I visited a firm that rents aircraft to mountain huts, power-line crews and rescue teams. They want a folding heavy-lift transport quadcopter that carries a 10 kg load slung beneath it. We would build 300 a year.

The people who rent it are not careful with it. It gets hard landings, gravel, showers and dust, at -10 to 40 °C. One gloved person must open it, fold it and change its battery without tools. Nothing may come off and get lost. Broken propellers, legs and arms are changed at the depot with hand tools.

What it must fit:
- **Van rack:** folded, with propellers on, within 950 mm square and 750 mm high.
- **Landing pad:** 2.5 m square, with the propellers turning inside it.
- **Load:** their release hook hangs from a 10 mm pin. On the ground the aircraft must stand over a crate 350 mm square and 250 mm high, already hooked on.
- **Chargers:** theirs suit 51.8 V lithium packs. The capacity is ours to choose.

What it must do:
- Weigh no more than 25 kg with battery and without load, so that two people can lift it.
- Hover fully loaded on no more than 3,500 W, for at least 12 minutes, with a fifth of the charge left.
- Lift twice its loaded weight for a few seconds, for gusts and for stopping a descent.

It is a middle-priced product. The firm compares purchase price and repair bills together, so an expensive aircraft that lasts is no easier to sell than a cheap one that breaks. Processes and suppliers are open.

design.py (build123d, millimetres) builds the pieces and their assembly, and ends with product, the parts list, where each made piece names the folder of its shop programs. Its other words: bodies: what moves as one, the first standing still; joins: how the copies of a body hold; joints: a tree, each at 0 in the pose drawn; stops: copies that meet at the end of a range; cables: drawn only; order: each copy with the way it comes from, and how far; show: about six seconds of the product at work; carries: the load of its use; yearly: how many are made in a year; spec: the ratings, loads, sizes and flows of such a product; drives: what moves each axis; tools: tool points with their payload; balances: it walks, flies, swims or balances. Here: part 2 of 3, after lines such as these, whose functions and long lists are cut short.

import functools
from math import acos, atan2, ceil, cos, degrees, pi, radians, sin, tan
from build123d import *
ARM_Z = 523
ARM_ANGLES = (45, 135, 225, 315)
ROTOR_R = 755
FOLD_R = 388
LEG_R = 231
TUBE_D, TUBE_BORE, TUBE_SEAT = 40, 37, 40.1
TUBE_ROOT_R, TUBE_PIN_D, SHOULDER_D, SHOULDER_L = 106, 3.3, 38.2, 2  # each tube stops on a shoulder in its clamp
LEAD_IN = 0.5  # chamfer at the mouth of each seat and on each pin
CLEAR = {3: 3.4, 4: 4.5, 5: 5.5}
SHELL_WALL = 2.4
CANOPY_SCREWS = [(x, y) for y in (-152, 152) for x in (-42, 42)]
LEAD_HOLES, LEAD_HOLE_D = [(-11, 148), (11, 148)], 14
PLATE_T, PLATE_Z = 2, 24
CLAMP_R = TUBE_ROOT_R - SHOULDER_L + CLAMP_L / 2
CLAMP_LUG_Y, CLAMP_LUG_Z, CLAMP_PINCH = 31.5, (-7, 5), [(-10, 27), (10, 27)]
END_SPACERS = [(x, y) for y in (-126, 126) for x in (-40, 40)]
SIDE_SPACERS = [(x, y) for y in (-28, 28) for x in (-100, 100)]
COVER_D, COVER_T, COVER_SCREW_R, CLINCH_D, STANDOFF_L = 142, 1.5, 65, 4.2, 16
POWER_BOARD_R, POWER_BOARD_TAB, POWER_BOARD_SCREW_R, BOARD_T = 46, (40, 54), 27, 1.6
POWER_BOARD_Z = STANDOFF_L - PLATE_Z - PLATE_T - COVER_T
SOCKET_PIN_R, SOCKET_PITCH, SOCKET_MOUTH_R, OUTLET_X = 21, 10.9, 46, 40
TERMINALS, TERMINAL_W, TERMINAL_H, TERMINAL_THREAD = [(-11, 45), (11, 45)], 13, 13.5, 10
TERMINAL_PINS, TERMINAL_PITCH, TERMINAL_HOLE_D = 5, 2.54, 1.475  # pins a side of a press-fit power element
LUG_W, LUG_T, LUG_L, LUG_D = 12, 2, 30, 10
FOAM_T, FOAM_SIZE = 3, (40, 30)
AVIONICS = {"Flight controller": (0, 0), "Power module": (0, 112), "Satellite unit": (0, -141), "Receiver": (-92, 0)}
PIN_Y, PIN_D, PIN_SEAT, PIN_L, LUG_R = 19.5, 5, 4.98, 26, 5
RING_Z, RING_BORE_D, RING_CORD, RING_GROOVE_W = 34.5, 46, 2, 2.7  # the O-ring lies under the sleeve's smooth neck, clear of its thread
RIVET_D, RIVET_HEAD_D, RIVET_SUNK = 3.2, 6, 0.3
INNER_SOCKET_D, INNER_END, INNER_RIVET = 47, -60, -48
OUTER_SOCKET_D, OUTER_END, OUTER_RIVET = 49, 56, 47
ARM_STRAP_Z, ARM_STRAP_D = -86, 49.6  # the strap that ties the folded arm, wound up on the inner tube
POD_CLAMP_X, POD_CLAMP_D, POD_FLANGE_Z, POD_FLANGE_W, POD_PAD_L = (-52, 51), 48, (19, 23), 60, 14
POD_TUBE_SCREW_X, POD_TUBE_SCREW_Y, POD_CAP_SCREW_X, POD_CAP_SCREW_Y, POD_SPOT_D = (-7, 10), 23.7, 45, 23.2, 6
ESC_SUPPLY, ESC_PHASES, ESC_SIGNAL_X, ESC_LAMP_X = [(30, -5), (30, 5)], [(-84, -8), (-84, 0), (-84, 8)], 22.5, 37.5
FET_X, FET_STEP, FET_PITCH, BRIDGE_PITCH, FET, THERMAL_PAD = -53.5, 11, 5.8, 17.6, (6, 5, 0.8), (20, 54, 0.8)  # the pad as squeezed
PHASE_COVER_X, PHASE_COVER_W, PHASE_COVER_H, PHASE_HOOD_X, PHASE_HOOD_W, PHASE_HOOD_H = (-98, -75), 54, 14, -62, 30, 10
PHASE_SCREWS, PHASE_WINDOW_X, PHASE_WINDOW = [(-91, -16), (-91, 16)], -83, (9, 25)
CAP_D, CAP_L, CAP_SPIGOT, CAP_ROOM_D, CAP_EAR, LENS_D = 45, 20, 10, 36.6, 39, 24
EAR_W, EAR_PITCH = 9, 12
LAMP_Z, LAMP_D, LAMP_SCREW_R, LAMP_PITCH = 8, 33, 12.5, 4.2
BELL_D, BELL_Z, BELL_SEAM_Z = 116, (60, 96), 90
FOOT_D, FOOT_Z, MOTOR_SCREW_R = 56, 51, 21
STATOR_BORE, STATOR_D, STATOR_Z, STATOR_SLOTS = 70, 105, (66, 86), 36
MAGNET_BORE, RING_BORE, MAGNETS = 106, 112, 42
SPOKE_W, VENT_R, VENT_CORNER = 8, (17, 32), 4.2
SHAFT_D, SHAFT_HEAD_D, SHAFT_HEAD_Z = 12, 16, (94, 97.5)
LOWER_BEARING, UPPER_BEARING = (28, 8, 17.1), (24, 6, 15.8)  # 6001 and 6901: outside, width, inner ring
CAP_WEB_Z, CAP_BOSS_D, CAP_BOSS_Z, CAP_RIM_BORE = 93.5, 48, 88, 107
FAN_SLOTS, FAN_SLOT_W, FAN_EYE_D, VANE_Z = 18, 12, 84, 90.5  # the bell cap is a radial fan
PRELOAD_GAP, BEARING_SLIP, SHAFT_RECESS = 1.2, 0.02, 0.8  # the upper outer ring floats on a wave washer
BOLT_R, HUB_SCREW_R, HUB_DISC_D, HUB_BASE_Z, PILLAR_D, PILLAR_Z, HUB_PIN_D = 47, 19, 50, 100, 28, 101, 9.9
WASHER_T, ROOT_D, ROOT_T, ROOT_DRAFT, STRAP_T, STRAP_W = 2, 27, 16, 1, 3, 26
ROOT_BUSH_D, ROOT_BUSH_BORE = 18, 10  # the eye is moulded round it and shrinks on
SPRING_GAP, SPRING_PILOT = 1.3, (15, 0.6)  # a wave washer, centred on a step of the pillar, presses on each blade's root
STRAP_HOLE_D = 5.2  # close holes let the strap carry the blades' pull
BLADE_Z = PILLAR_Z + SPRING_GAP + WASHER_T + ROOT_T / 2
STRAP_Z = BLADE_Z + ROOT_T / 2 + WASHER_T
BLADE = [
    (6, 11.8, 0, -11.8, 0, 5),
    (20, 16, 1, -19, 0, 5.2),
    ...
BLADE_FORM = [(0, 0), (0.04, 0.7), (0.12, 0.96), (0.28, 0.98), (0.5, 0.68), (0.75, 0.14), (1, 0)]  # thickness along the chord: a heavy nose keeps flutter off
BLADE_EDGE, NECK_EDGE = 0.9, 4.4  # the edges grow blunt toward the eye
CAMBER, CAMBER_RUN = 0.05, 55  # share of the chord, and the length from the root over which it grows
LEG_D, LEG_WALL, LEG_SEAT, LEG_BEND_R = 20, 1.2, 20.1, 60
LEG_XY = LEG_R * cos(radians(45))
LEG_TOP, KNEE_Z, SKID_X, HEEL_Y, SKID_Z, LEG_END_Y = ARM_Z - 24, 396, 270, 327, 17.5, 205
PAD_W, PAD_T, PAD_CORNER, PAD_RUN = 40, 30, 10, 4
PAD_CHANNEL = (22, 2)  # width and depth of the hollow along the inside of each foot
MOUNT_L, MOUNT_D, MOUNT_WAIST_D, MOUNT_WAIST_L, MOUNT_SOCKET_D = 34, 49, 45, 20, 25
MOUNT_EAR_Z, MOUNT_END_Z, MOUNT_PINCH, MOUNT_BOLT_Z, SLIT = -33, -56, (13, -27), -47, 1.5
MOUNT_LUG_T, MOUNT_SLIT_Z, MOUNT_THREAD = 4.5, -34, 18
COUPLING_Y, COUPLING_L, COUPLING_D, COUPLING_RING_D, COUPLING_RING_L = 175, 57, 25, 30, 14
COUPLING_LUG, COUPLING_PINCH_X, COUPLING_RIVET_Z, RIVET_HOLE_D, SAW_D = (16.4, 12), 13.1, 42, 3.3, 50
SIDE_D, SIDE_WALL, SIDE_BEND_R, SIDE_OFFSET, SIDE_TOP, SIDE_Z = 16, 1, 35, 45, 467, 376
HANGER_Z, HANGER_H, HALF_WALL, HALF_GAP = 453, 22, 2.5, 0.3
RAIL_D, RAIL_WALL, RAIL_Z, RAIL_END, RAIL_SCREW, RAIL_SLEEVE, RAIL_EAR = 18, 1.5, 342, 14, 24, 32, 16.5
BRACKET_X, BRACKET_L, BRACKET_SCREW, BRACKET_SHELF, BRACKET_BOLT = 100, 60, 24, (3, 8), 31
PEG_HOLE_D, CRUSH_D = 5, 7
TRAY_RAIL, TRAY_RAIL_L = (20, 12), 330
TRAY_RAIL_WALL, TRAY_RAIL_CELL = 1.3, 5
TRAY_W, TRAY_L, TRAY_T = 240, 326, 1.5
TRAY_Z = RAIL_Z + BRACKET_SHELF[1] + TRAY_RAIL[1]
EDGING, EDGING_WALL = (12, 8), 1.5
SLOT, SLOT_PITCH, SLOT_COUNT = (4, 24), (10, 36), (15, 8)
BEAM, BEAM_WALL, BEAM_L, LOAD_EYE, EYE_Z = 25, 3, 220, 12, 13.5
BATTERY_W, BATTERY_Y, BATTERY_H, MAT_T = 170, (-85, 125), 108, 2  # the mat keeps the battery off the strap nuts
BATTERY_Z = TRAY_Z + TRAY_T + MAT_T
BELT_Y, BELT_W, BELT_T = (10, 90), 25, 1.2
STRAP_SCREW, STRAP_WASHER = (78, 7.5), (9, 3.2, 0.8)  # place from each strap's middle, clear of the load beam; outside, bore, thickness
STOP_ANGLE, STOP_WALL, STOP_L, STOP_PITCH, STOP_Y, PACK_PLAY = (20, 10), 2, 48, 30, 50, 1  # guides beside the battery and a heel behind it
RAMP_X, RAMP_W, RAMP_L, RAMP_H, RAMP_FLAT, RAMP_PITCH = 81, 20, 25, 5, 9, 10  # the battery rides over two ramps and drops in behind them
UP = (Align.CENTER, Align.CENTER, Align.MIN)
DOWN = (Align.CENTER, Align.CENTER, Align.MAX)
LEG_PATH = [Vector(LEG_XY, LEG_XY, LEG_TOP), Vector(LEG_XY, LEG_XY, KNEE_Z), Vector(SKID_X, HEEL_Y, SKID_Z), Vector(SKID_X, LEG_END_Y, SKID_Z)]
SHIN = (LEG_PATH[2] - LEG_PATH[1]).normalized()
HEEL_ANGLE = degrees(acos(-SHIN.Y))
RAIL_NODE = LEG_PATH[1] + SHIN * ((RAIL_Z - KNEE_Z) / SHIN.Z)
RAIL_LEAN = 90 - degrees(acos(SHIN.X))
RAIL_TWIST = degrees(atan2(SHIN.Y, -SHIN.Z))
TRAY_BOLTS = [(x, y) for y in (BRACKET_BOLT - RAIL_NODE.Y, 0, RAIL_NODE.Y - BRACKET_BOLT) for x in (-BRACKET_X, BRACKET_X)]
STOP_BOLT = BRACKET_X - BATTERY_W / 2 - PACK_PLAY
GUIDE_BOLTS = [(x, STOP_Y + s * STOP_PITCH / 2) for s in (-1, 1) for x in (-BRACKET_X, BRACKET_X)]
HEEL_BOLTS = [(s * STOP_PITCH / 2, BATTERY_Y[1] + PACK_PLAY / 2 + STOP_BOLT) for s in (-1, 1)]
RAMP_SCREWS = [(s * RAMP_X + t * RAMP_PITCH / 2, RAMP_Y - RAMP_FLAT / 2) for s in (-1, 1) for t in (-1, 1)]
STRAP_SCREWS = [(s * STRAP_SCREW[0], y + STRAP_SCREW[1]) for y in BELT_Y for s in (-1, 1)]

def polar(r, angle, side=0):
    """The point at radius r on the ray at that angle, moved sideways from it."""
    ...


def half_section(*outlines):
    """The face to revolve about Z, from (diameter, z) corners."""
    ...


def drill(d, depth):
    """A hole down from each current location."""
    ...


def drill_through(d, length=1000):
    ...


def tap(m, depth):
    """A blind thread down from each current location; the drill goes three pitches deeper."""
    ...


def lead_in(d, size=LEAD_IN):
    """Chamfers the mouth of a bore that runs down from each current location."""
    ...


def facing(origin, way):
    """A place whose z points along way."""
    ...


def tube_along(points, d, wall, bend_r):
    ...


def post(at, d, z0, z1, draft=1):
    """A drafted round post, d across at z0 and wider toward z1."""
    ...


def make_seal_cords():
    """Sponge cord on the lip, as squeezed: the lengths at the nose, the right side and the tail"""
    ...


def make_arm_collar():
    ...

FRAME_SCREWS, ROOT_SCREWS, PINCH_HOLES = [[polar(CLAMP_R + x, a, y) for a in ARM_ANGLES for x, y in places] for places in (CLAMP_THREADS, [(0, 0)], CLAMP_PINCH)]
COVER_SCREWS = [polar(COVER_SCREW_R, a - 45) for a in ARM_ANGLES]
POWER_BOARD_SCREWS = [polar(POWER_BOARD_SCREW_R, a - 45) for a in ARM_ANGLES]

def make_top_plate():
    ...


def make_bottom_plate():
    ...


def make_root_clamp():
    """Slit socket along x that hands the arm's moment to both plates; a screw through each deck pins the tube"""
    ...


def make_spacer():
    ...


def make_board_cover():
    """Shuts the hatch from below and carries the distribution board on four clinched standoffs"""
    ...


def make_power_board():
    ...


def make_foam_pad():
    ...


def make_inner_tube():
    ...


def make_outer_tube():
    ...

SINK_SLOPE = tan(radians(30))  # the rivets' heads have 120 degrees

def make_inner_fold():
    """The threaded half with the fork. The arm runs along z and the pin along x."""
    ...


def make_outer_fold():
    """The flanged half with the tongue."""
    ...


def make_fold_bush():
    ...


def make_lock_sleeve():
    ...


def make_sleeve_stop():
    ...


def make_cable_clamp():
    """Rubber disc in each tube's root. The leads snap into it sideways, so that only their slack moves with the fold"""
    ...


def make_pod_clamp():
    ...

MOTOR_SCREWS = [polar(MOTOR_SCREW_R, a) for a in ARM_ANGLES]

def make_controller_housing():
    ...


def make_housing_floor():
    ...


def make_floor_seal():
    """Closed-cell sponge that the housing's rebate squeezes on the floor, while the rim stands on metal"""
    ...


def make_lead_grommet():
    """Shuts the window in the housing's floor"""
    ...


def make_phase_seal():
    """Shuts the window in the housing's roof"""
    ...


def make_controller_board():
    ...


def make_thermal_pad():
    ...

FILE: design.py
def phase_cover_body(wall=0):
    """The raised cover with its hood over the three phase leads; with a wall, the room inside it."""
    x0, x1 = PHASE_COVER_X
    with BuildPart() as body:
        with BuildSketch():
            with Locations(((x0 + x1) / 2, 0)):
                RectangleRounded(x1 - x0 - 2 * wall, PHASE_COVER_W - 2 * wall, 5 - wall)
        extrude(amount=PHASE_COVER_H - wall, taper=2)
        fillet(body.edges().group_by(Axis.Z)[-1], 3 - wall)
        with BuildSketch():
            with Locations(((x1 - 6 + PHASE_HOOD_X) / 2, 0)):
                RectangleRounded(PHASE_HOOD_X - x1 + 6 - 2 * wall, PHASE_HOOD_W - 2 * wall, 3 - wall)
        extrude(amount=PHASE_HOOD_H - wall, taper=2)
    return body.part


def make_phase_cover():
    with BuildPart() as cover:
        add(phase_cover_body())
        add(phase_cover_body(2), mode=Mode.SUBTRACT)
        for at in PHASE_SCREWS:
            add(post(at, 6, 0, PHASE_COVER_H - 1))
            add(post(at, 2.2, PHASE_COVER_H - 3, -1, 0.5), mode=Mode.SUBTRACT)
        with BuildSketch(Plane.YZ.offset(PHASE_HOOD_X - 3)):
            with Locations(*[(y, 0) for _, y in ESC_PHASES]):
                SlotOverall(13, 4.6, rotation=90)
        extrude(amount=4, mode=Mode.SUBTRACT)
    return cover.part


CAP_WALL, CAP_SPIGOT_D, LENS_RIM = 2.5, TUBE_SEAT - 0.2, 1.2


def ear_pockets():
    with BuildPart() as pockets:
        with BuildSketch():
            with Locations((CAP_EAR - 14, 0)), GridLocations(0, EAR_PITCH, 1, 2):
                RectangleRounded(23.6, EAR_W - 4.4, 1.8)
            Circle(CAP_ROOM_D / 2 + CAP_WALL, mode=Mode.SUBTRACT)
        extrude(amount=CAP_L - 6.2, taper=1)
    return pockets.solids()


def end_cap_blank():
    """The lamp cap as it leaves the mould."""
    with BuildPart() as cap:
        revolve(half_section([(0, CAP_L), (CAP_D - 0.7, CAP_L), (CAP_D, 0), (CAP_SPIGOT_D, 0), (CAP_SPIGOT_D - 0.2, -CAP_SPIGOT), (0, -CAP_SPIGOT)]), Axis.Z)
        fillet(cap.edges().group_by(Axis.Z)[-1], 3)
        with BuildSketch():
            with Locations(((CAP_EAR + 14) / 2, 0)), GridLocations(0, EAR_PITCH, 1, 2):
                RectangleRounded(CAP_EAR - 14, EAR_W, 4)
        extrude(amount=CAP_L - 4, taper=1)
        add(ear_pockets(), mode=Mode.SUBTRACT)
        add(post((0, 0), CAP_ROOM_D - 0.6, CAP_L - CAP_WALL, -CAP_SPIGOT - 1, 0.6), mode=Mode.SUBTRACT)
        for y in (-LAMP_SCREW_R, LAMP_SCREW_R):
            add(post((0, y), 4.6, LAMP_Z + BOARD_T, CAP_L - 1))
            add(post((0, y), 1.65, CAP_L - 4, LAMP_Z, 0.5), mode=Mode.SUBTRACT)
        with Locations((0, 0, CAP_L)):
            drill(LENS_D + 0.3, LENS_RIM)
            drill(LENS_D - 6, CAP_WALL)
    return cap.part


def make_end_cap():
    with BuildPart() as cap:
        add(end_cap_blank())
        with Locations(facing((0, 0, POD_CAP_SCREW_X - POD_CLAMP_X[1]), (0, 1, 0))):
            drill_through(TUBE_PIN_D)
    return cap.part


def make_lens():
    with BuildPart() as lens:
        with BuildSketch(Plane.XZ):
            with BuildLine():
                Polyline((0, 4), (0, 0), (LENS_D / 2, 0), (LENS_D / 2, 2), (LENS_D / 2 - 3, 2))
                RadiusArc((LENS_D / 2 - 3, 2), (0, 4), -21.25)
            make_face()
        revolve(axis=Axis.Z)
    return lens.part


def make_lamp_board():
    with BuildPart() as board:
        with BuildSketch():
            Circle(LAMP_D / 2)
            with GridLocations(0, 2 * LAMP_SCREW_R, 1, 2):
                Circle(2.4 / 2, mode=Mode.SUBTRACT)
        extrude(amount=BOARD_T)
    return board.part


# ================================================================ Motors; the lower bearing is set with retaining compound
LOWER_BEARING_TOP, UPPER_BEARING_Z = FOOT_Z + LOWER_BEARING[1], STATOR_Z[1] - UPPER_BEARING[1]
BASE_OUTSIDE = [(FOOT_D - 0.6, FOOT_Z), (FOOT_D, FOOT_Z + 0.3), (FOOT_D, STATOR_Z[0] - 4), (STATOR_BORE + 4, STATOR_Z[0] - 4), (STATOR_BORE + 4, STATOR_Z[0]),
                (STATOR_BORE - 0.06, STATOR_Z[0]), (STATOR_BORE - 0.06, STATOR_Z[1] - 0.5), (STATOR_BORE - 1, STATOR_Z[1])]
BASE_BORE, BEARING_PRESS = 19, 0.01
LOWER_SEAT, UPPER_SEAT = [[(d + 0.8, mouth), (d, mouth + chamfered), (d, shoulder), (BASE_BORE, shoulder)] for d, mouth, chamfered, shoulder in (
    (LOWER_BEARING[0] - BEARING_PRESS, FOOT_Z, 0.4, LOWER_BEARING_TOP), (UPPER_BEARING[0] + BEARING_SLIP, STATOR_Z[1], -0.4, UPPER_BEARING_Z - PRELOAD_GAP))]


def motor_vents():
    with BuildSketch() as vents:
        Circle(VENT_R[1])
        Circle(VENT_R[0], mode=Mode.SUBTRACT)
        for angle in ARM_ANGLES[:2]:
            Rectangle(STATOR_BORE, SPOKE_W, rotation=angle, mode=Mode.SUBTRACT)
        fillet(vents.vertices().filter_by(lambda v: min(abs(v.X), abs(v.Y)) > 1), VENT_CORNER)
    return vents.sketch


def make_motor_base():
    with BuildPart() as base:
        revolve(half_section(BASE_OUTSIDE, UPPER_SEAT, LOWER_SEAT[::-1]), Axis.Z)
        extrude(motor_vents(), BELL_Z[1], dir=(0, 0, 1), mode=Mode.SUBTRACT)
        with Locations(*[facing((*at, FOOT_Z), (0, 0, -1)) for at in MOTOR_SCREWS]):
            tap(4, 11)
    return base.part


def make_stator():
    z0, z1 = STATOR_Z
    with BuildPart() as stator:
        with BuildSketch(Plane.XY.offset(z0)):
            Circle(STATOR_D / 2)
            Circle(STATOR_BORE / 2, mode=Mode.SUBTRACT)
            with PolarLocations(STATOR_D / 2 - 5, STATOR_SLOTS, start_angle=180 / STATOR_SLOTS):
                Rectangle(16, 1.6, mode=Mode.SUBTRACT)
        extrude(amount=z1 - z0)
        with Locations((0, 0, (z0 + z1) / 2)), PolarLocations(STATOR_D / 2 - 7.5, STATOR_SLOTS):
            Box(10, 5, z1 - z0 + 7)  # coils
    return stator.part


def make_magnet_ring():
    with BuildPart() as ring:
        with BuildSketch(Plane.XY.offset(STATOR_Z[0])):
            Circle(RING_BORE / 2 - 0.03)
            Circle(MAGNET_BORE / 2, mode=Mode.SUBTRACT)
            with PolarLocations(MAGNET_BORE / 2, MAGNETS):
                Rectangle(4.4, 1.2, mode=Mode.SUBTRACT)
        extrude(amount=STATOR_Z[1] - STATOR_Z[0])
    return ring.part


RING_OUTSIDE = [(BELL_D - 1.6, BELL_SEAM_Z), (BELL_D, BELL_SEAM_Z - 0.8), (BELL_D, BELL_Z[0])]
RING_INSIDE = [(RING_BORE + 0.6, BELL_SEAM_Z), (RING_BORE, BELL_SEAM_Z - 0.3), (RING_BORE, BELL_Z[0])]


def make_rotor_ring():
    with BuildPart() as ring:
        revolve(half_section(RING_OUTSIDE, RING_INSIDE[::-1]), Axis.Z)
    return ring.part


HUB_SCREWS = [polar(HUB_SCREW_R, a) for a in (50, 130, 230, 310)]
BELL_UNDERSIDE = [(UPPER_BEARING[2], STATOR_Z[1]), (UPPER_BEARING[2], CAP_BOSS_Z - 1), (RING_BORE - 0.6, CAP_BOSS_Z - 1), (RING_BORE - 0.06, CAP_BOSS_Z - 0.7), (RING_BORE - 0.06, BELL_SEAM_Z),
                  (BELL_D - 1.6, BELL_SEAM_Z), (BELL_D, BELL_SEAM_Z + 0.8), (BELL_D, BELL_Z[1] - 1), (BELL_D - 2, BELL_Z[1])]
BELL_INSIDE = [(SHAFT_HEAD_D + 0.2, BELL_Z[1]), (SHAFT_HEAD_D + 0.2, SHAFT_HEAD_Z[0]), (SHAFT_D + 0.8, SHAFT_HEAD_Z[0]), (SHAFT_D, SHAFT_HEAD_Z[0] - 0.4), (SHAFT_D, STATOR_Z[1])]


def make_bell_cap():
    with BuildPart() as cap:
        revolve(half_section(BELL_UNDERSIDE, BELL_INSIDE), Axis.Z)
        with BuildSketch(Plane.XY.offset(VANE_Z)):  # room for the coils
            Circle(CAP_RIM_BORE / 2)
            Circle(CAP_BOSS_D / 2, mode=Mode.SUBTRACT)
        extrude(amount=-10, mode=Mode.SUBTRACT)
        with BuildSketch(Plane.XY.offset(CAP_WEB_Z)):  # the fan's eye, and its channels out through the rim
            Circle(FAN_EYE_D / 2)
            with PolarLocations(BELL_D / 2, FAN_SLOTS):
                Rectangle(BELL_D - FAN_EYE_D + 4, FAN_SLOT_W)
            Circle(CAP_BOSS_D / 2, mode=Mode.SUBTRACT)
        extrude(amount=-10, mode=Mode.SUBTRACT)
        with Locations(*HUB_SCREWS):
            drill_through(4)
    return cap.part


SHAFT_END = FOOT_Z + SHAFT_RECESS
SHAFT_OUTSIDE = [(SHAFT_D - 1, SHAFT_END), (SHAFT_D, SHAFT_END + 0.5), (SHAFT_D, STATOR_Z[1]), (SHAFT_D + 0.03, STATOR_Z[1]), (SHAFT_D + 0.03, SHAFT_HEAD_Z[0]),
                 (SHAFT_HEAD_D - 0.04, SHAFT_HEAD_Z[0]), (SHAFT_HEAD_D - 0.04, SHAFT_HEAD_Z[1] - 0.4), (SHAFT_HEAD_D - 0.8, SHAFT_HEAD_Z[1])]
SHAFT_THREAD = 10


def make_motor_shaft():
    with BuildPart() as shaft:
        revolve(half_section([(0, SHAFT_END)], SHAFT_OUTSIDE, [(0, SHAFT_HEAD_Z[1])]), Axis.Z)
        with Locations(facing((0, 0, SHAFT_END), (0, 0, -1))):
            tap(5, SHAFT_THREAD)
    return shaft.part


BEARING_SPACER, SHAFT_WASHER = (15, 12.2, UPPER_BEARING_Z - LOWER_BEARING_TOP), (16, CLEAR[5], 2)  # outside, bore, length


def make_ring(d, bore, length):
    with BuildPart() as ring:
        Cylinder(d / 2, length, align=UP)
        drill_through(bore)
    return ring.part


def make_bearing_spacer():
    return make_ring(*BEARING_SPACER)


def make_shaft_washer():
    return make_ring(*SHAFT_WASHER)


# ================================================================ Propellers
HUB_PINS, HUB_THREAD = [(x, 0) for x in (-BOLT_R, 0, BOLT_R)], 11


def make_hub():
    with BuildPart() as hub:
        with BuildSketch(Plane.XY.offset(BELL_Z[1])) as plan:
            SlotCenterToCenter(2 * BOLT_R, PILLAR_D)
            Circle(HUB_DISC_D / 2)
            fillet(plan.vertices().filter_by(lambda v: 5 < abs(v.X) < BOLT_R - 5), 6.5)
        extrude(amount=HUB_BASE_Z - BELL_Z[1])
        with Locations(*[(x, 0, BELL_Z[1]) for x in (-BOLT_R, BOLT_R)]):
            Cylinder(PILLAR_D / 2, PILLAR_Z - BELL_Z[1], align=UP)
            Cylinder(SPRING_PILOT[0] / 2, PILLAR_Z + SPRING_PILOT[1] - BELL_Z[1], align=UP)
        with Locations(*[(*at, STRAP_Z) for at in HUB_PINS]):
            Cylinder(HUB_PIN_D / 2, STRAP_Z - HUB_BASE_Z, align=DOWN)
        chamfer(hub.edges().group_by(Axis.Z)[-1], LEAD_IN)
        with Locations(*[(*at, STRAP_Z) for at in HUB_PINS]):
            tap(5, HUB_THREAD)
        with Locations(facing((0, 0, BELL_Z[1]), (0, 0, -1))):  # pilot on the shaft's head
            drill(SHAFT_HEAD_D, SHAFT_HEAD_Z[1] + 0.2 - BELL_Z[1])
            lead_in(SHAFT_HEAD_D, 0.3)
        with Locations(*HUB_SCREWS):
            drill_through(CLEAR[4])
    return hub.part


def make_hub_strap():
    with BuildPart() as strap:
        with BuildSketch():
            SlotCenterToCenter(2 * BOLT_R, STRAP_W)
            with Locations(*HUB_PINS):
                Circle(STRAP_HOLE_D / 2, mode=Mode.SUBTRACT)
            with GridLocations(BOLT_R - 2, 0, 2, 1):
                SlotOverall(26, 12, mode=Mode.SUBTRACT)
        extrude(amount=STRAP_T)
    return strap.part


def blade_stations():
    """BLADE with further stations between the far ones, so that the loft runs true."""
    rows = []
    for a, b in zip(BLADE, BLADE[1:]):
        count = max(round((b[0] - a[0]) / 22), 1)
        rows += [[p + (q - p) * i / count for p, q in zip(a, b)] for i in range(count)]
    return rows + [BLADE[-1]]


def blade_line(station, face, hand):
    """Points from the leading to the trailing edge on the back (face 1), the mean line (0) or the belly (-1)."""
    x, y0, z0, y1, z1, thick = station
    grown = min(max(x - BLADE[0][0], 0) / CAMBER_RUN, 1)
    camber, edge = CAMBER * (y0 - y1) * grown, NECK_EDGE + (BLADE_EDGE - NECK_EDGE) * grown
    return [Vector(x, hand * (y0 + (y1 - y0) * t), z0 + (z1 - z0) * t + camber * 4 * t * (1 - t) + face * (edge + (thick - edge) * f) / 2) for t, f in BLADE_FORM]


def blade_section(station, hand):
    back, belly = blade_line(station, 1, hand), blade_line(station, -1, hand)
    steps = [0, 0.055, 0.135, 0.29, 0.51, 0.76, 1]
    return Wire([Edge.make_spline(back, parameters=steps), Edge.make_line(back[-1], belly[-1]), Edge.make_spline(belly, parameters=steps), Edge.make_line(belly[0], back[0])])


def make_blade_bush():
    """Spreads the blade's pull over its eye, and runs on the hub's pin"""
    with BuildPart() as bush:
        Cylinder(ROOT_BUSH_D / 2, ROOT_T)
        drill_through(ROOT_BUSH_BORE)
    return bush.part


def make_blade():
    """For a rotor that turns counter-clockwise from above."""
    with BuildPart() as blade:
        add(Solid.make_loft([blade_section(station, 1) for station in blade_stations()]))
        with BuildSketch():
            Circle(ROOT_D / 2)
        extrude(amount=ROOT_T / 2, both=True, taper=ROOT_DRAFT)
        drill_through(ROOT_BUSH_D)
    return blade.part


def make_mirrored_blade():
    """For the other diagonal, which must turn clockwise to balance the torque"""
    return mirror(make_blade(), Plane.XZ)


# ================================================================ Landing gear and tray
MOUNT_LUG_Y = MOUNT_SOCKET_D / 2 + SLIT + MOUNT_LUG_T


def make_leg_mount():
    """The arm runs along x. Ring and socket have a slit each, so that each closes on its own tube; a screw in the socket's floor places it on the arm."""
    with BuildPart() as mount:
        with BuildSketch(Plane.YZ) as section:
            Circle(MOUNT_D / 2)
            with Locations((MOUNT_LUG_Y, 0)):
                Rectangle(MOUNT_SOCKET_D / 2 + MOUNT_LUG_Y, -MOUNT_EAR_Z, align=Align.MAX)
            fillet(section.vertices().filter_by(lambda v: MOUNT_EAR_Z + 1 < v.Y < -1), 6.2)
        extrude(amount=MOUNT_L / 2, both=True)
        with BuildSketch(Plane.YZ):
            Rectangle(2 * MOUNT_D, 2 * MOUNT_D)
            Circle(MOUNT_WAIST_D / 2, mode=Mode.SUBTRACT)
            Rectangle(MOUNT_WAIST_D, MOUNT_D, align=(Align.CENTER, Align.MAX), mode=Mode.SUBTRACT)
        extrude(amount=MOUNT_WAIST_L / 2, both=True, mode=Mode.SUBTRACT)
        with Locations((0, 0, MOUNT_EAR_Z)):
            Cylinder(MOUNT_SOCKET_D / 2, MOUNT_EAR_Z - MOUNT_END_Z, align=DOWN)
        with Locations(*[facing((s * MOUNT_L / 2, 0, 0), (s, 0, 0)) for s in (-1, 1)]):
            drill(TUBE_SEAT, MOUNT_L)
            lead_in(TUBE_SEAT)
        with Locations(facing((0, 0, MOUNT_END_Z), (0, 0, -1))):
            drill(LEG_SEAT, LEG_TOP - ARM_Z - MOUNT_END_Z)
            lead_in(LEG_SEAT, 2 * LEAD_IN)
            drill(3, -MOUNT_END_Z)
        with Locations((0, (MOUNT_SOCKET_D + SLIT) / 2, 0)):
            Box(2 * MOUNT_L, SLIT, MOUNT_D, align=DOWN, mode=Mode.SUBTRACT)
        with Locations((0, 0, MOUNT_SLIT_Z)):
            Box(2 * MOUNT_L, SLIT, MOUNT_D, align=DOWN, mode=Mode.SUBTRACT)
        with Locations(*[facing((s * MOUNT_PINCH[0], MOUNT_LUG_Y, MOUNT_PINCH[1]), (0, 1, 0)) for s in (-1, 1)]):
            drill(CLEAR[3], MOUNT_LUG_T + SLIT / 2)
            tap(3, MOUNT_THREAD)
        with Locations(facing((0, 0, MOUNT_BOLT_Z), (0, 1, 0))):
            drill_through(CLEAR[4])
    return mount.part


LEG_BOLT_AT, LEG_BOLT_WAY = Vector(LEG_XY, LEG_XY, ARM_Z + MOUNT_BOLT_Z), Vector(-1, 1, 0).normalized()
LEG_RIVET_AT = Vector(SKID_X, COUPLING_Y + COUPLING_RIVET_Z, SKID_Z + LEG_D / 2)
PEG_WAY = Vector(0, *polar(1, RAIL_TWIST))


def make_leg():
    with BuildPart() as leg:
        add(tube_along(LEG_PATH, LEG_D, LEG_WALL, LEG_BEND_R))
        with Locations(facing(LEG_BOLT_AT, LEG_BOLT_WAY)):
            drill_through(CLEAR[4], 2 * LEG_D)
        with Locations(facing(RAIL_NODE, PEG_WAY)):
            drill_through(PEG_HOLE_D, 2 * LEG_D)
        with Locations(LEG_RIVET_AT):
            drill_through(RIVET_HOLE_D, LEG_D / 2)
    return leg.part


def make_mirrored_leg():
    return mirror(make_leg(), Plane.YZ)


def heel_solid(section):
    """A section swept round the leg's heel, which lies about Z from +x on."""
    start = Plane((LEG_BEND_R, 0, 0), x_dir=(1, 0, 0), z_dir=(0, -1, 0)) * section
    end = Rot(0, 0, HEEL_ANGLE) * start
    return Solid.revolve(start, HEEL_ANGLE, Axis.Z).fuse(Solid.extrude(start, (0, -PAD_RUN, 0)), Solid.extrude(end, (*polar(PAD_RUN, HEEL_ANGLE + 90), 0)))


def make_foot():
    """Rubber moulded round the heel of the leg."""
    with BuildSketch() as section:
        RectangleRounded(PAD_T, PAD_W, PAD_CORNER)
        Circle(LEG_D / 2, mode=Mode.SUBTRACT)
        with Locations((-PAD_T / 2, 0)):
            Trapezoid(*PAD_CHANNEL, 25, rotation=-90, align=(Align.CENTER, Align.MIN), mode=Mode.SUBTRACT)
    with BuildPart() as foot:
        add(heel_solid(section.face()))
    return foot.part


def make_skid():
    return make_ring(LEG_D, LEG_D - 2 * LEG_WALL, 2 * LEG_END_Y - 2)


SAW_AT = (SAW_D / 2 + 8, COUPLING_RING_L)  # where the slitting saw's centre stops (x, z)


def collar_ring():
    with BuildSketch() as ring:
        Circle(COUPLING_RING_D / 2)
        Rectangle(*COUPLING_LUG, align=(Align.MIN, Align.CENTER))
        fillet(ring.vertices().filter_by(lambda v: 5 < v.X < COUPLING_LUG[0] - 1), 3.2)
    return ring.sketch


def make_skid_collar():
    """Joins skid and leg along z; the pinch lug hangs toward +x."""
    with BuildPart() as collar:
        extrude(collar_ring(), COUPLING_RING_L)
        Cylinder(COUPLING_D / 2, COUPLING_L, align=UP)
        drill_through(LEG_SEAT)
        with BuildSketch(Plane.XZ):
            with Locations((SAW_AT[0], 0)):
                SlotCenterToCenter(2 * SAW_AT[1], SAW_D, rotation=90)
        extrude(amount=SLIT / 2, both=True, mode=Mode.SUBTRACT)
        with Locations(facing((COUPLING_PINCH_X, 0, COUPLING_RING_L / 2), (0, 1, 0))):
            drill_through(3)
            drill(CLEAR[3], COUPLING_D)
        with Locations(facing((COUPLING_PINCH_X, -COUPLING_LUG[1] / 2, COUPLING_RING_L / 2), (0, 1, 0))):
            drill(6, COUPLING_D)
        with Locations(facing((0, 0, COUPLING_RIVET_Z), (1, 0, 0))):
            drill(RIVET_HOLE_D, COUPLING_D)
    return collar.part


SIDE_Y = LEG_XY - SIDE_OFFSET
SIDE_PATH = [(0, -SIDE_Y, SIDE_TOP), (0, -SIDE_Y, SIDE_Z), (0, SIDE_Y, SIDE_Z), (0, SIDE_Y, SIDE_TOP)]


def make_side_tube():
    with BuildPart() as tube:
        add(tube_along(SIDE_PATH, SIDE_D, SIDE_WALL, SIDE_BEND_R))
        with Locations(*[facing((0, y, HANGER_Z), (1, 0, 0)) for y in (-SIDE_Y, SIDE_Y)]):
            drill_through(CLEAR[3])
    return tube.part


HANGER_BOLT_X, HANGER_WEB, HANGER_BOSS_Z = 18, 3.5, SIDE_D / 2 + 2  # one bolt beside the leg, one through the side tube


def make_hanger_half():
    """Half of the double clamp between leg (x = 0) and side tube; both run along y."""
    with BuildPart() as half:
        with BuildSketch(Plane.XZ):
            for x, d in ((0, LEG_D), (SIDE_OFFSET, SIDE_D)):
                with Locations((x, 0)):
                    Circle(d / 2 + HALF_WALL)
            Rectangle(SIDE_OFFSET, 2 * HANGER_WEB, align=(Align.MIN, Align.CENTER))
        extrude(amount=HANGER_H / 2, both=True)
        add(post((SIDE_OFFSET, 0), 9, HANGER_BOSS_Z, SIDE_D, 3), mode=Mode.SUBTRACT)  # flat for head and nut
        split(bisect_by=Plane.XY.offset(HALF_GAP))
        for x, d in ((0, LEG_D), (SIDE_OFFSET, SIDE_D)):
            with Locations(facing((x, 0, 0), (0, 1, 0))):
                drill_through(d)
        with Locations((HANGER_BOLT_X, 0), (SIDE_OFFSET, 0)):
            drill_through(CLEAR[3])
    return half.part


RAIL_CLAMP_H, RAIL_BOSS_Z = 26, RAIL_D / 2 + HALF_WALL + 0.5
RAIL_EAR_AT = polar(-RAIL_EAR + 1, -RAIL_LEAN)


def make_rail_clamp():
    """Half of the tee between leg and cross rail. The rail runs along +x, and the leg rises toward +y."""
    leg, rail = facing((0, 0, 0), (*polar(1, 90 - RAIL_LEAN), 0)), facing((0, 0, 0), (1, 0, 0))
    with BuildPart() as half:
        with Locations(leg):
            Cylinder(LEG_D / 2 + HALF_WALL, RAIL_CLAMP_H)
        with Locations(rail):
            Cylinder(RAIL_D / 2 + HALF_WALL - 0.3, RAIL_SLEEVE, align=UP)
        with BuildSketch():
            with Locations(polar(-RAIL_EAR / 2 - 2, -RAIL_LEAN)):
                SlotOverall(RAIL_EAR + 2, 9, rotation=-RAIL_LEAN)
        extrude(amount=HANGER_WEB)
        add(post((RAIL_SCREW, 0), 9, RAIL_BOSS_Z, 5, 3))
        split(bisect_by=Plane.XY.offset(HALF_GAP))
        with Locations(leg):
            drill_through(LEG_D)
        with Locations(rail):
            Cylinder(RAIL_D / 2, 2 * RAIL_SLEEVE, align=UP, mode=Mode.SUBTRACT)
        add(post((0, 0), PEG_HOLE_D - 0.6, LEG_D / 2 - 2, LEG_D / 2 + 1))  # peg that hands the tray's load to the leg
        with Locations((RAIL_SCREW, 0)):
            drill_through(CLEAR[4])
        with Locations(RAIL_EAR_AT):
            drill_through(CLEAR[3])
    return half.part


def make_mirrored_rail_clamp():
    return mirror(make_rail_clamp(), Plane.XY)


CRUSH_X = [s * (BRACKET_X + t * BRACKET_SCREW) for s in (-1, 1) for t in (-1, 1)]
CRUSH_REACH = [((RAIL_D / 2 - wall) ** 2 - (CRUSH_D / 2) ** 2) ** 0.5 for wall in (RAIL_WALL, 0)]  # to the far wall's inside, and to the saddle
CRUSH_SLEEVE = (CRUSH_D, CLEAR[4], round(sum(CRUSH_REACH), 1))
RAIL_HOLES = [(x, (0, 1, 0)) for x in CRUSH_X] + [(s * (RAIL_NODE.X - RAIL_SCREW), PEG_WAY) for s in (-1, 1)]


def make_cross_rail():
    with BuildPart() as rail:
        with BuildSketch(Plane.YZ):
            Circle(RAIL_D / 2)
            Circle(RAIL_D / 2 - RAIL_WALL, mode=Mode.SUBTRACT)
        extrude(amount=RAIL_NODE.X - RAIL_END, both=True)
        with Locations(*[facing((x, 0, 0), way) for x, way in RAIL_HOLES]):
            drill_through(CLEAR[4])
        with Locations(*[facing((x, 0, 0), (0, 1, 0)) for x in CRUSH_X]):
            drill(CRUSH_D + 0.1, RAIL_D)
    return rail.part


def make_crush_sleeve():
    """Carries a bracket screw's pull across the hollow rail"""
    return make_ring(*CRUSH_SLEEVE)


BRACKET_BACK = 17


def bracket_section():
    """The extrusion: a saddle on the cross rail and a shelf for the tray rail."""
    with BuildSketch(Plane.YZ) as section:
        Polygon((5.5, -6), (BRACKET_BACK, -6), (BRACKET_BACK, BRACKET_SHELF[0]), (BRACKET_BOLT + 7, BRACKET_SHELF[0]), (BRACKET_BOLT + 7, BRACKET_SHELF[1]), (5.5, BRACKET_SHELF[1]), align=None)
        Circle(RAIL_D / 2, mode=Mode.SUBTRACT)
    return section.sketch


def make_tray_bracket():
    with BuildPart() as bracket:
        extrude(bracket_section(), BRACKET_L / 2, both=True)
        with Locations(*[facing((s * BRACKET_SCREW, BRACKET_BACK, 0), (0, 1, 0)) for s in (-1, 1)]):
            drill(4, BRACKET_BACK)
        with Locations((0, BRACKET_BOLT)):
            drill_through(CLEAR[4])
    return bracket.part

def tray_rail_section():
    """The extrusion: two ribs beside the bolts keep them from crushing it"""
    (width, height), wall = TRAY_RAIL, TRAY_RAIL_WALL
    with BuildSketch(Plane.YZ) as section:
        Rectangle(width, height)
        Rectangle(width - 2 * wall, height - 2 * wall, mode=Mode.SUBTRACT)
        with GridLocations(TRAY_RAIL_CELL + wall, 0, 2, 1):
            Rectangle(wall, height)
    return section.sketch


def make_tray_rail():
    with BuildPart() as rail:
        extrude(tray_rail_section(), TRAY_RAIL_L / 2, both=True)
        with Locations(*[(y, 0) for _, y in (TRAY_BOLTS + GUIDE_BOLTS)[::2]]):
            drill_through(CLEAR[4])
    return rail.part


def make_load_beam():
    """Angle under the tray's middle, with the eye that the load hangs from"""
    with BuildPart() as beam:
        with BuildSketch(Plane.YZ):
            Rectangle(BEAM, BEAM_WALL, align=Align.MIN)
            Rectangle(BEAM_WALL, BEAM, align=Align.MIN)
        extrude(amount=BEAM_L / 2, both=True)
        with Locations(*[(x, BEAM / 2) for x in (-BRACKET_X, BRACKET_X)]):
            drill_through(CLEAR[4])
        with Locations(facing((0, 0, EYE_Z), (0, 1, 0))):
            drill_through(LOAD_EYE)
    return beam.part


def make_tray():
    with BuildPart() as tray:
        with BuildSketch() as plan:
            RectangleRounded(TRAY_W, TRAY_L, 4)
            with Locations((0, -TRAY_L / 2)):  # pull tab
                SlotOverall(40, 22)
                SlotOverall(30, 13, mode=Mode.SUBTRACT)
            under_heel = lambda at: abs(at.X) < STOP_L / 2 and at.Y > BATTERY_Y[1]
            with Locations(*[slot for slot in GridLocations(*SLOT_PITCH, *SLOT_COUNT) if not under_heel(slot.position)]):
                SlotOverall(SLOT[1], SLOT[0], rotation=90, mode=Mode.SUBTRACT)
            with Locations(*[(s * (BATTERY_W + BELT_T) / 2, y) for s in (-1, 1) for y in BELT_Y]):
                SlotOverall(BELT_W + 5, 4, rotation=90, mode=Mode.SUBTRACT)
            with Locations(*TRAY_BOLTS, *GUIDE_BOLTS, *HEEL_BOLTS):
                Circle(CLEAR[4] / 2, mode=Mode.SUBTRACT)
            with Locations(*STRAP_SCREWS):
                Circle(CLINCH_D / 2, mode=Mode.SUBTRACT)
            with Locations(*RAMP_SCREWS):
                Circle(CLEAR[3] / 2, mode=Mode.SUBTRACT)
            with Locations(*CANOPY_SCREWS):  # for the driver
                Circle(8 / 2, mode=Mode.SUBTRACT)
        extrude(amount=TRAY_T)
    return tray.part


def make_tray_edging():
    """Channel along x that stiffens each side of the tray; its back lies on z = 0."""
    (width, height), wall = EDGING, EDGING_WALL
    with BuildPart() as edging:
        Box(TRAY_RAIL_L, width, height, align=UP)
        with Locations((0, 0, wall)):
            Box(TRAY_RAIL_L, width - 2 * wall, height, align=UP, mode=Mode.SUBTRACT)
    return edging.part


def make_battery_stop():
    """Angle along x, whose upright meets the battery at y = 0"""
    with BuildPart() as stop:
        with BuildSketch(Plane.YZ):
            Rectangle(STOP_ANGLE[0], STOP_WALL, align=Align.MIN)
            Rectangle(STOP_WALL, STOP_ANGLE[1], align=Align.MIN)
        extrude(amount=STOP_L / 2, both=True)
        with Locations(*[(s * STOP_PITCH / 2, STOP_BOLT) for s in (-1, 1)]):
            drill_through(CLEAR[4])
    return stop.part


RAMP_SECTION = [(0, 0), (0, RAMP_H), (-RAMP_FLAT, RAMP_H), (-RAMP_L, 0.5), (-RAMP_L, 0)]


def make_battery_ramp():
    """Lifts the battery over the mat's edge, and then keeps it from sliding forward"""
    with BuildPart() as ramp:
        with BuildSketch(Plane.YZ):
            Polygon(*RAMP_SECTION, align=None)
        extrude(amount=RAMP_W / 2, both=True)
        with Locations(*[(s * RAMP_PITCH / 2, -RAMP_FLAT / 2) for s in (-1, 1)]):
            drill_through(3)
    return ramp.part


def make_battery_mat():
    with BuildPart() as mat:
        with BuildSketch():
            RectangleRounded(BATTERY_W - 30, BATTERY_Y[1] - BATTERY_Y[0] - 10, 8)
            RectangleRounded(BATTERY_W - 70, BATTERY_Y[1] - BATTERY_Y[0] - 70, 8, mode=Mode.SUBTRACT)
        extrude(amount=MAT_T)
    return mat.part


# ================================================================ Bought units
PLUG_Z, PLUG, PLUG_DEPTH, PLUG_L = 32, (38, 16), 14, 22  # one keyed two-pole socket in the battery's back


def make_battery():
    """A case of 3.9 litres holds 22 Ah of pouch cells, 1140 Wh."""
    y0, y1 = BATTERY_Y
    with BuildPart() as battery:
        with Locations((0, (y0 + y1) / 2)):
            Box(BATTERY_W, y1 - y0, BATTERY_H, align=UP)
        fillet(battery.edges().filter_by(Axis.Y), 5)
        chamfer(battery.edges().group_by(Axis.Y)[-1], 3)
        with BuildSketch(Plane.XZ.offset(-y0 - 12)):  # seam of the end cap
            with Locations((0, BATTERY_H / 2)):
                Rectangle(BATTERY_W + 2, BATTERY_H + 2)
                RectangleRounded(BATTERY_W - 2, BATTERY_H - 2, 4, mode=Mode.SUBTRACT)
        extrude(amount=1.5, mode=Mode.SUBTRACT)
        with BuildSketch(Plane.XZ.offset(-y0)):  # the handle's root, and the charge gauge
            with Locations((0, BATTERY_H - 14)):
                RectangleRounded(156, 22, 4)
        extrude(amount=30)
        with BuildSketch(Plane.XZ.offset(-y0)):
            with Locations((70, 32)):
                RectangleRounded(14, 24, 2)
        extrude(amount=2)
        with BuildSketch(Plane.XZ.offset(-y0 + 28)) as handle:
            Polygon((-80, BATTERY_H - 2), (-56, 22), (56, 22), (80, BATTERY_H - 2), align=None)
            Polygon((-57, BATTERY_H), (-39, 38), (39, 38), (57, BATTERY_H), align=None, mode=Mode.SUBTRACT)
            fillet(handle.vertices().filter_by(lambda v: v.Y < 40), 8)
        extrude(amount=13)
        with Locations(*[(s * BATTERY_W / 2, -35, 22) for s in (-1, 1)]):  # seam along each side
            Box(2, 50, 1.5, mode=Mode.SUBTRACT)
        with Locations(*[(s * BATTERY_W / 2, 0, 38) for s in (-1, 1)]):  # its catch
            Box(3, 14, 4, align=(Align.CENTER, Align.MAX, Align.CENTER), mode=Mode.SUBTRACT)
        extrude(Pos(0, y1, PLUG_Z) * Rot(0, 0, 90) * keyed(*PLUG), PLUG_DEPTH, dir=(0, -1, 0), mode=Mode.SUBTRACT)
    return battery.part


def make_battery_plug():
    """Both poles in one housing, which goes in one way only; the mouth is at x = 0."""
    with BuildPart() as plug:
        extrude(keyed(PLUG[0] + 2, PLUG[1] + 2), PLUG_L, dir=(1, 0, 0))
        extrude(keyed(PLUG[0] + 0.04, PLUG[1] + 0.04), PLUG_DEPTH, dir=(-1, 0, 0))
    return plug.part


def make_battery_strap():
    low, high = -MAT_T - TRAY_T, BATTERY_H
    with BuildPart() as strap:
        with BuildSketch(Plane.XZ) as loop:
            with Locations((0, (low + high) / 2)):
                RectangleRounded(BATTERY_W + 2 * BELT_T, high - low + 2 * BELT_T, 1 + BELT_T)
                RectangleRounded(BATTERY_W, high - low, 1, mode=Mode.SUBTRACT)
        extrude(amount=BELT_W / 2, both=True)
        with Locations(*[(s * STRAP_SCREW[0], STRAP_SCREW[1], low) for s in (-1, 1)]):
            drill(CLEAR[3], 2 * BELT_T)
    return strap.part


def make_grommet():
    with BuildPart() as grommet:
        revolve(half_section([(8, -2), (18, -2), (18, 0), (LEAD_HOLE_D, 0), (LEAD_HOLE_D, SHELL_WALL), (16.4, SHELL_WALL), (15, SHELL_WALL + 1.5), (8, SHELL_WALL + 1.5)]), Axis.Z)
    return grommet.part


XT90 = (21, 10)  # the plug's width and height
XT90_Z = POWER_BOARD_Z + BOARD_T + XT90[1] / 2


def keyed(width, height):
    """A plug's outline, with two corners cut so that it goes in one way only."""
    w, h, c = width / 2, height / 2, height / 4
    return Face(Wire.make_polygon([(0, y, z) for y, z in ((-w, -h), (w - c, -h), (w, c - h), (w, h - c), (w - c, h), (-w, h))]))


def make_arm_socket():
    """XT90PW; the mouth is at x = 0."""
    with BuildPart() as socket:
        Box(SOCKET_MOUTH_R - SOCKET_PIN_R + 3, *XT90, align=(Align.MAX, Align.CENTER, Align.CENTER))
        extrude(keyed(XT90[0] - 2, XT90[1] - 2), 10, dir=(-1, 0, 0), mode=Mode.SUBTRACT)
    return socket.part


def make_arm_plug():
    with BuildPart() as plug:
        extrude(keyed(*XT90), 14, dir=(1, 0, 0))
        extrude(keyed(XT90[0] - 1.96, XT90[1] - 1.96), 10, dir=(-1, 0, 0))
    return plug.part


def make_power_terminal():
    with BuildPart() as terminal:
        Box(TERMINAL_W, TERMINAL_W, TERMINAL_H, align=UP)
        with GridLocations(TERMINAL_PITCH, TERMINAL_PITCH, TERMINAL_PINS, TERMINAL_PINS):
            Box(1.07, 1.07, 3.5, align=DOWN)
        with Locations((0, 0, TERMINAL_H)):
            drill(6, TERMINAL_THREAD)
    return terminal.part


def make_ring_lug():
    """Crimped on a battery lead, which leaves along y."""
    with BuildPart() as lug:
        with BuildSketch():
            with Locations((0, LUG_W / 4)):
                SlotCenterToCenter(LUG_W / 2, LUG_W, rotation=90)
            Circle(6.4 / 2, mode=Mode.SUBTRACT)
        extrude(amount=LUG_T)
        with Locations(facing((0, LUG_L, LUG_D / 2 - 0.5), (0, 1, 0))):
            Cylinder(LUG_D / 2, LUG_L - 10, align=DOWN)
    return lug.part


SIGNAL_PLUG, PORT_Z = (8, 4), 8
# Cased avionics: size, and the ports as (x, y, angle that each faces)
UNITS = {
    "Flight controller": ((46, 72, 18), [(23, 14, 0), (-23, 14, 180), (-23, -14, 180), (23, -14, 0), (0, 36, 90), (0, -36, 270), (-23, 0, 180)]),
    "Power module": ((52, 34, 14), [(0, -17, 270), (26, 0, 0)]),
    "Satellite unit": ((40, 30, 12), [(0, 15, 90)]),
    "Receiver": ((30, 46, 13), [(15, 0, 0)]),
}


def make_unit(name):
    (w, length, h), ports = UNITS[name]
    with BuildPart() as unit:
        with BuildSketch():
            RectangleRounded(w, length, 5)
        extrude(amount=h)
        chamfer(unit.edges().group_by(Axis.Z)[-1], 1.5)
        for x, y, angle in ports:
            extrude(Pos(x, y, PORT_Z) * Rot(0, 0, angle) * keyed(*SIGNAL_PLUG), 4, dir=(*polar(-1, angle), 0), mode=Mode.SUBTRACT)
    return unit.part


def make_signal_plug():
    with BuildPart() as plug:
        extrude(keyed(SIGNAL_PLUG[0] + 0.04, SIGNAL_PLUG[1] + 0.04), 4, both=True)
    return plug.part


def make_mosfet():
    with BuildPart() as mosfet:
        Box(*FET, align=UP)
    return mosfet.part


def make_tube_plug():
    with BuildPart() as plug:
        Cylinder(SIDE_D / 2, 3, align=UP)
        fillet(plug.edges().group_by(Axis.Z)[-1], 2.5)
        Cylinder(SIDE_D / 2 - SIDE_WALL + 0.2, 10, align=DOWN)
    return plug.part


# ================================================================ Standard parts; every screw in tapped metal takes thread locker
def hex_socket(across, depth, z):
    extrude(Face(Wire.make_polygon([(*polar(across / 2 / cos(radians(30)), 60 * k), z) for k in range(6)])), depth, dir=(0, 0, -1), mode=Mode.SUBTRACT)


@functools.cache
def make_cap_screw(m, length):
    """ISO 4762"""
    head, key = {3: (5.5, 2.5), 4: (7, 3)}[m]
    with BuildPart() as screw:
        revolve(half_section([(0, -length), (0.77 * m, -length), (m, 0.12 * m - length), (m, 0), (head, 0), (head, 0.9 * m), (0.9 * head, m), (0, m)]), Axis.Z)
        hex_socket(key, 0.55 * m, m)
    return screw.part


@functools.cache
def make_button_screw(m, length):
    """ISO 7380"""
    (head, key), high = {3: (5.7, 2), 4: (7.6, 2.5), 5: (9.5, 3), 6: (10.5, 4)}[m], 0.55 * m
    with BuildPart() as screw:
        revolve(half_section([(0, -length), (0.77 * m, -length), (m, 0.12 * m - length), (m, 0), (head, 0), (head, 0.15 * high), (0.9 * head, 0.4 * high), (0.52 * head, high), (0, high)]), Axis.Z)
        hex_socket(key, 0.6 * high, high)
    return screw.part


def make_flush_rivet(grip):
    """ISO 15978, as set"""
    with BuildPart() as rivet:
        neck = (RIVET_HEAD_D - RIVET_D) / 2 * SINK_SLOPE
        revolve(half_section([(1.9, -grip - 2.5), (RIVET_D, -grip - 2.5), (4.4, -grip - 1), (4.4, -grip), (RIVET_D, -grip), (RIVET_D, -neck), (RIVET_HEAD_D, 0), (1.9, 0)]), Axis.Z)
    return rivet.part


def make_wave_washer(d, bore, thick, high, waves=3):
    """At its working height."""
    def rim(r):
        return Edge.make_spline([(*polar(r, a), (high - thick) / 2 * (1 - cos(radians(waves * a)))) for a in range(0, 360, 10)], periodic=True, parameters=list(range(37)))

    with BuildPart() as washer:
        add(Solid.extrude(Face.make_surface_from_curves(rim(bore / 2), rim(d / 2)), (0, 0, thick)))
    return washer.part


@functools.cache
def make_tapping_screw(d, length):
    with BuildPart() as screw:
        revolve(half_section([(0, -length), (0.2 * d, -length), (d, 0.8 * d - length), (d, 0), (1.9 * d, 0), (1.9 * d, 0.48 * d), (1.25 * d, 0.83 * d), (0, 0.83 * d)]), Axis.Z)
        with Locations((0, 0, 0.83 * d)), PolarLocations(0, 2, angular_range=180):
            Box(d, 0.2 * d, 0.45 * d, align=DOWN, mode=Mode.SUBTRACT)
    return screw.part


@functools.cache
def make_lock_nut(m):
    """ISO 10511"""
    across, high, whole = {3: (5.5, 2.4, 4), 4: (7, 3.2, 5)}[m]
    with BuildPart() as nut:
        with BuildSketch():
            RegularPolygon(across / 2, 6, major_radius=False)
        extrude(amount=high)
        with Locations((0, 0, high)):
            Cone(0.47 * across, 0.4 * across, whole - high, align=UP)
        drill_through(m)
    return nut.part


def make_fold_pin():
    """ISO 2338"""
    with BuildPart() as pin:
        Cylinder(PIN_D / 2, PIN_L, align=UP)
        chamfer(pin.edges().filter_by(GeomType.CIRCLE), 0.5)
    return pin.part


def make_o_ring():
    with BuildPart() as ring:
        Torus((RING_BORE_D + RING_CORD) / 2, RING_CORD / 2)
    return ring.part


def make_insert():
    with BuildPart() as insert:
        Cylinder(2, 4, align=DOWN)
        drill_through(3)
    return insert.part


def make_clinch_nut():
    with BuildPart() as nut:
        revolve(half_section([(3, -0.9), (CLINCH_D, -0.9), (CLINCH_D, 0), (6.3, 0), (6.3, 1.5), (3, 1.5)]), Axis.Z)
    return nut.part


def make_blind_rivet():
    """ISO 15977, as set in a grip of 4"""
    with BuildPart() as rivet:
        revolve(half_section([(1.9, -6.5), (3.2, -6.5), (4.4, -5), (4.4, -4), (3.2, -4), (3.2, 0), (6.4, 0), (6.4, 0.3), (4, 1), (1.9, 1)]), Axis.Z)
    return rivet.part


def make_bearing(size):
    """Inner and outer ring."""
    d, width, shoulder = size
    return make_ring(shoulder, SHAFT_D, width), make_ring(d, shoulder + 0.4, width)


# ================================================================ Places
CORNERS = [(1, 1), (-1, 1), (-1, -1), (1, -1)]
ALONG, FLIP = Rot(0, 90, 0), Rot(180, 0, 0)
CENTRE = Pos(0, 0, ARM_Z)
ARMS = [CENTRE * Rot(0, 0, angle) for angle in ARM_ANGLES]
FOLDS = [arm * Pos(FOLD_R, 0, 0) * ALONG for arm in ARMS]
MOUNTS = [arm * Pos(LEG_R, 0, 0) for arm in ARMS]
PODS = [arm * Pos(ROTOR_R, 0, 0) for arm in ARMS]
CAPS = [pod * Pos(POD_CLAMP_X[1], 0, 0) * ALONG for pod in PODS]
PROPS = [pod * Rot(0, 0, 90) for pod in PODS]
BLADES = [[prop * Rot(0, 0, angle) * Pos(BOLT_R, 0, BLADE_Z) for angle in (0, 180)] for prop in PROPS]
DECK = CENTRE * Pos(0, 0, PLATE_Z + PLATE_T)
KEEL = CENTRE * Pos(0, 0, -PLATE_Z - PLATE_T)
POWER_BOARD = CENTRE * Pos(0, 0, POWER_BOARD_Z)
UNIT_PLACES = {name: DECK * Pos(*at, FOAM_T) for name, at in AVIONICS.items()}
PORTS = {name: [UNIT_PLACES[name] * Pos(x, y, PORT_Z) * Rot(0, 0, angle) for x, y, angle in ports] for name, (_, ports) in UNITS.items()}
HANGERS = [Plane((sx * LEG_XY, sy * LEG_XY, HANGER_Z), x_dir=(0, -sy, 0), z_dir=(sx, 0, 0)).location for sx, sy in CORNERS]
COUPLINGS = [Plane((sx * SKID_X, sy * COUPLING_Y, SKID_Z), x_dir=(0, 0, -1), z_dir=(0, sy, 0)).location for sx, sy in CORNERS]
TEES = [Plane((sx * RAIL_NODE.X, sy * RAIL_NODE.Y, RAIL_Z), x_dir=(-sx, 0, 0), z_dir=(0, *polar(sx, sy * RAIL_TWIST))).location for sx, sy in CORNERS]
TEE_OUTSIDES = [tee * Rot(0 if sx == sy else 180, 0, 0) for tee, (sx, sy) in zip(TEES, CORNERS)]
BRACKETS = [Pos(sx * BRACKET_X, sy * RAIL_NODE.Y, RAIL_Z) * Rot(0, 0, 90 + 90 * sy) for sx, sy in CORNERS]
BATTERY = Pos(0, 0, BATTERY_Z)
BATTERY_SOCKET = BATTERY * Pos(0, BATTERY_Y[1], PLUG_Z) * Rot(0, 0, 90)
TRAY_TOP = Pos(0, 0, TRAY_Z + TRAY_T)
STOPS = [TRAY_TOP * Pos(s * (BRACKET_X - STOP_BOLT), STOP_Y) * Rot(0, 0, -90 * s) for s in (1, -1)] + [TRAY_TOP * Pos(0, HEEL_BOLTS[0][1] - STOP_BOLT)]
LUGS = [POWER_BOARD * Pos(*at, BOARD_T + TERMINAL_H) for at in TERMINALS]


def heel_place(sx, sy):
    up = Vector(-sx * SHIN.X, 0, -SHIN.Z).normalized()
    start = Vector(sx * SKID_X, sy * (HEEL_Y - LEG_BEND_R * tan(radians(HEEL_ANGLE / 2))), SKID_Z)
    return Plane(start + up * LEG_BEND_R, x_dir=-up, z_dir=(-up).cross(Vector(0, sy, 0))).location


def side_on(x, y, z):
    """A screw that comes from the side of y on which its head lies."""
    return facing((x, y, z), (0, y, 0))


def from_below(at, z):
    return Pos(*at, z) * FLIP


if __name__ == "__main__":
    cap, button, tapping, nut = make_cap_screw, make_button_screw, make_tapping_screw, make_lock_nut
    nose_cord, side_cord, tail_cord = make_seal_cords()
    arm_collar, clinch_nut, root_clamp, spacer, insert, grommet = make_arm_collar(), make_clinch_nut(), make_root_clamp(), make_spacer(), make_insert(), make_grommet()
    arm_socket, arm_plug, terminal, foam_pad, signal_plug = make_arm_socket(), make_arm_plug(), make_power_terminal(), make_foam_pad(), make_signal_plug()
    inner_tube, outer_tube, inner_fold, outer_fold = make_inner_tube(), make_outer_tube(), make_inner_fold(), make_outer_fold()
    fold_pin, fold_bush, o_ring, lock_sleeve, sleeve_stop = make_fold_pin(), make_fold_bush(), make_o_ring(), make_lock_sleeve(), make_sleeve_stop()
    inner_rivet, outer_rivet = [make_flush_rivet((d - TUBE_BORE) / 2 - RIVET_SUNK + 0.1) for d in (INNER_SOCKET_D, OUTER_SOCKET_D)]
    pod_clamp, housing, housing_floor, phase_cover = make_pod_clamp(), make_controller_housing(), make_housing_floor(), make_phase_cover()
    controller_board, mosfet, thermal_pad, end_cap, lens, lamp_board = make_controller_board(), make_mosfet(), make_thermal_pad(), make_end_cap(), make_lens(), make_lamp_board()
    motor_base, stator, magnet_ring, rotor_ring, bell_cap = make_motor_base(), make_stator(), make_magnet_ring(), make_rotor_ring(), make_bell_cap()
    motor_shaft, bearing_spacer, shaft_washer = make_motor_shaft(), make_bearing_spacer(), make_shaft_washer()
    (lower_inner, lower_outer), (upper_inner, upper_outer) = make_bearing(LOWER_BEARING), make_bearing(UPPER_BEARING)
    hub, hub_strap, blade, mirrored_blade, blade_washer = make_hub(), make_hub_strap(), make_blade(), make_mirrored_blade(), make_ring(20, 10.5, WASHER_T)
    leg_mount, leg, mirrored_leg, foot, skid, skid_collar = make_leg_mount(), make_leg(), make_mirrored_leg(), make_foot(), make_skid(), make_skid_collar()
    side_tube, tube_plug, hanger_half, cross_rail = make_side_tube(), make_tube_plug(), make_hanger_half(), make_cross_rail()
    rail_clamp, mirrored_rail_clamp, tray_bracket, tray_rail, battery_strap = make_rail_clamp(), make_mirrored_rail_clamp(), make_tray_bracket(), make_tray_rail(), make_battery_strap()
    cable_clamp, rivet, crush_sleeve, ring_lug, standoff = make_cable_clamp(), make_blind_rivet(), make_crush_sleeve(), make_ring_lug(), make_ring(CLINCH_D, 3, STANDOFF_L)
    blade_bush, blade_spring, bearing_spring = make_blade_bush(), make_wave_washer(19.5, SPRING_PILOT[0] + 0.2, 0.25, SPRING_GAP), make_wave_washer(23.6, 19.4, 0.3, PRELOAD_GAP)
    floor_seal, lead_grommet, phase_seal = make_floor_seal(), make_lead_grommet(), make_phase_seal()
    tray_edging, battery_stop, battery_ramp = make_tray_edging(), make_battery_stop(), make_battery_ramp()
    arm_strap, strap_washer = make_ring(ARM_STRAP_D, TUBE_D, BELT_W), make_ring(*STRAP_WASHER)
    assembly = Compound(children=[
        KEEL * make_bottom_plate(),  # Bottom plate-1
        CENTRE * Pos(0, 0, PLATE_Z) * make_top_plate(),  # Top plate-1
        *[arm * Pos(CLAMP_R, 0, 0) * root_clamp for arm in ARMS],  # Root clamp
        *[arm * Pos(CLAMP_R + x, y, CLAMP_LUG_Z[1]) * cap(4, 12) for arm in ARMS for x, y in CLAMP_PINCH],  # Root pinch screw
        *[place * button(4, 8) for place in [KEEL * from_below(at, 0) for at in FRAME_SCREWS] + [DECK * Pos(*at) for at in FRAME_SCREWS]],  # Frame screw
        *[place * button(3, 8) for place in [KEEL * from_below(at, 0) for at in ROOT_SCREWS] + [DECK * Pos(*at) for at in ROOT_SCREWS]],  # Root screw
        *[CENTRE * Pos(*at) * spacer for at in SIDE_SPACERS + END_SPACERS],  # Spacer
        *[place * button(3, 8) for place in [KEEL * from_below(at, 0) for at in SIDE_SPACERS] + [DECK * Pos(*at) for at in SIDE_SPACERS + END_SPACERS]],  # Spacer screw
        KEEL * Pos(0, 0, -COVER_T) * make_board_cover(),  # Board cover-1
        *[KEEL * Pos(*at, -COVER_T) * standoff for at in POWER_BOARD_SCREWS],  # Board standoff
        *[KEEL * Pos(*at, PLATE_T) * clinch_nut for at in COVER_SCREWS],  # Cover nut
        *[KEEL * from_below(at, -COVER_T) * button(3, 6) for at in COVER_SCREWS],  # Cover screw
        POWER_BOARD * make_power_board(),  # Power board-1
        *[POWER_BOARD * Pos(*at, BOARD_T) * button(3, 8) for at in POWER_BOARD_SCREWS],  # Power board screw
        *[POWER_BOARD * Pos(*at, BOARD_T) * terminal for at in TERMINALS],  # Power terminal
        *[place * ring_lug for place in LUGS],  # Ring lug
        *[place * Pos(0, 0, LUG_T) * button(6, 10) for place in LUGS],  # Terminal screw
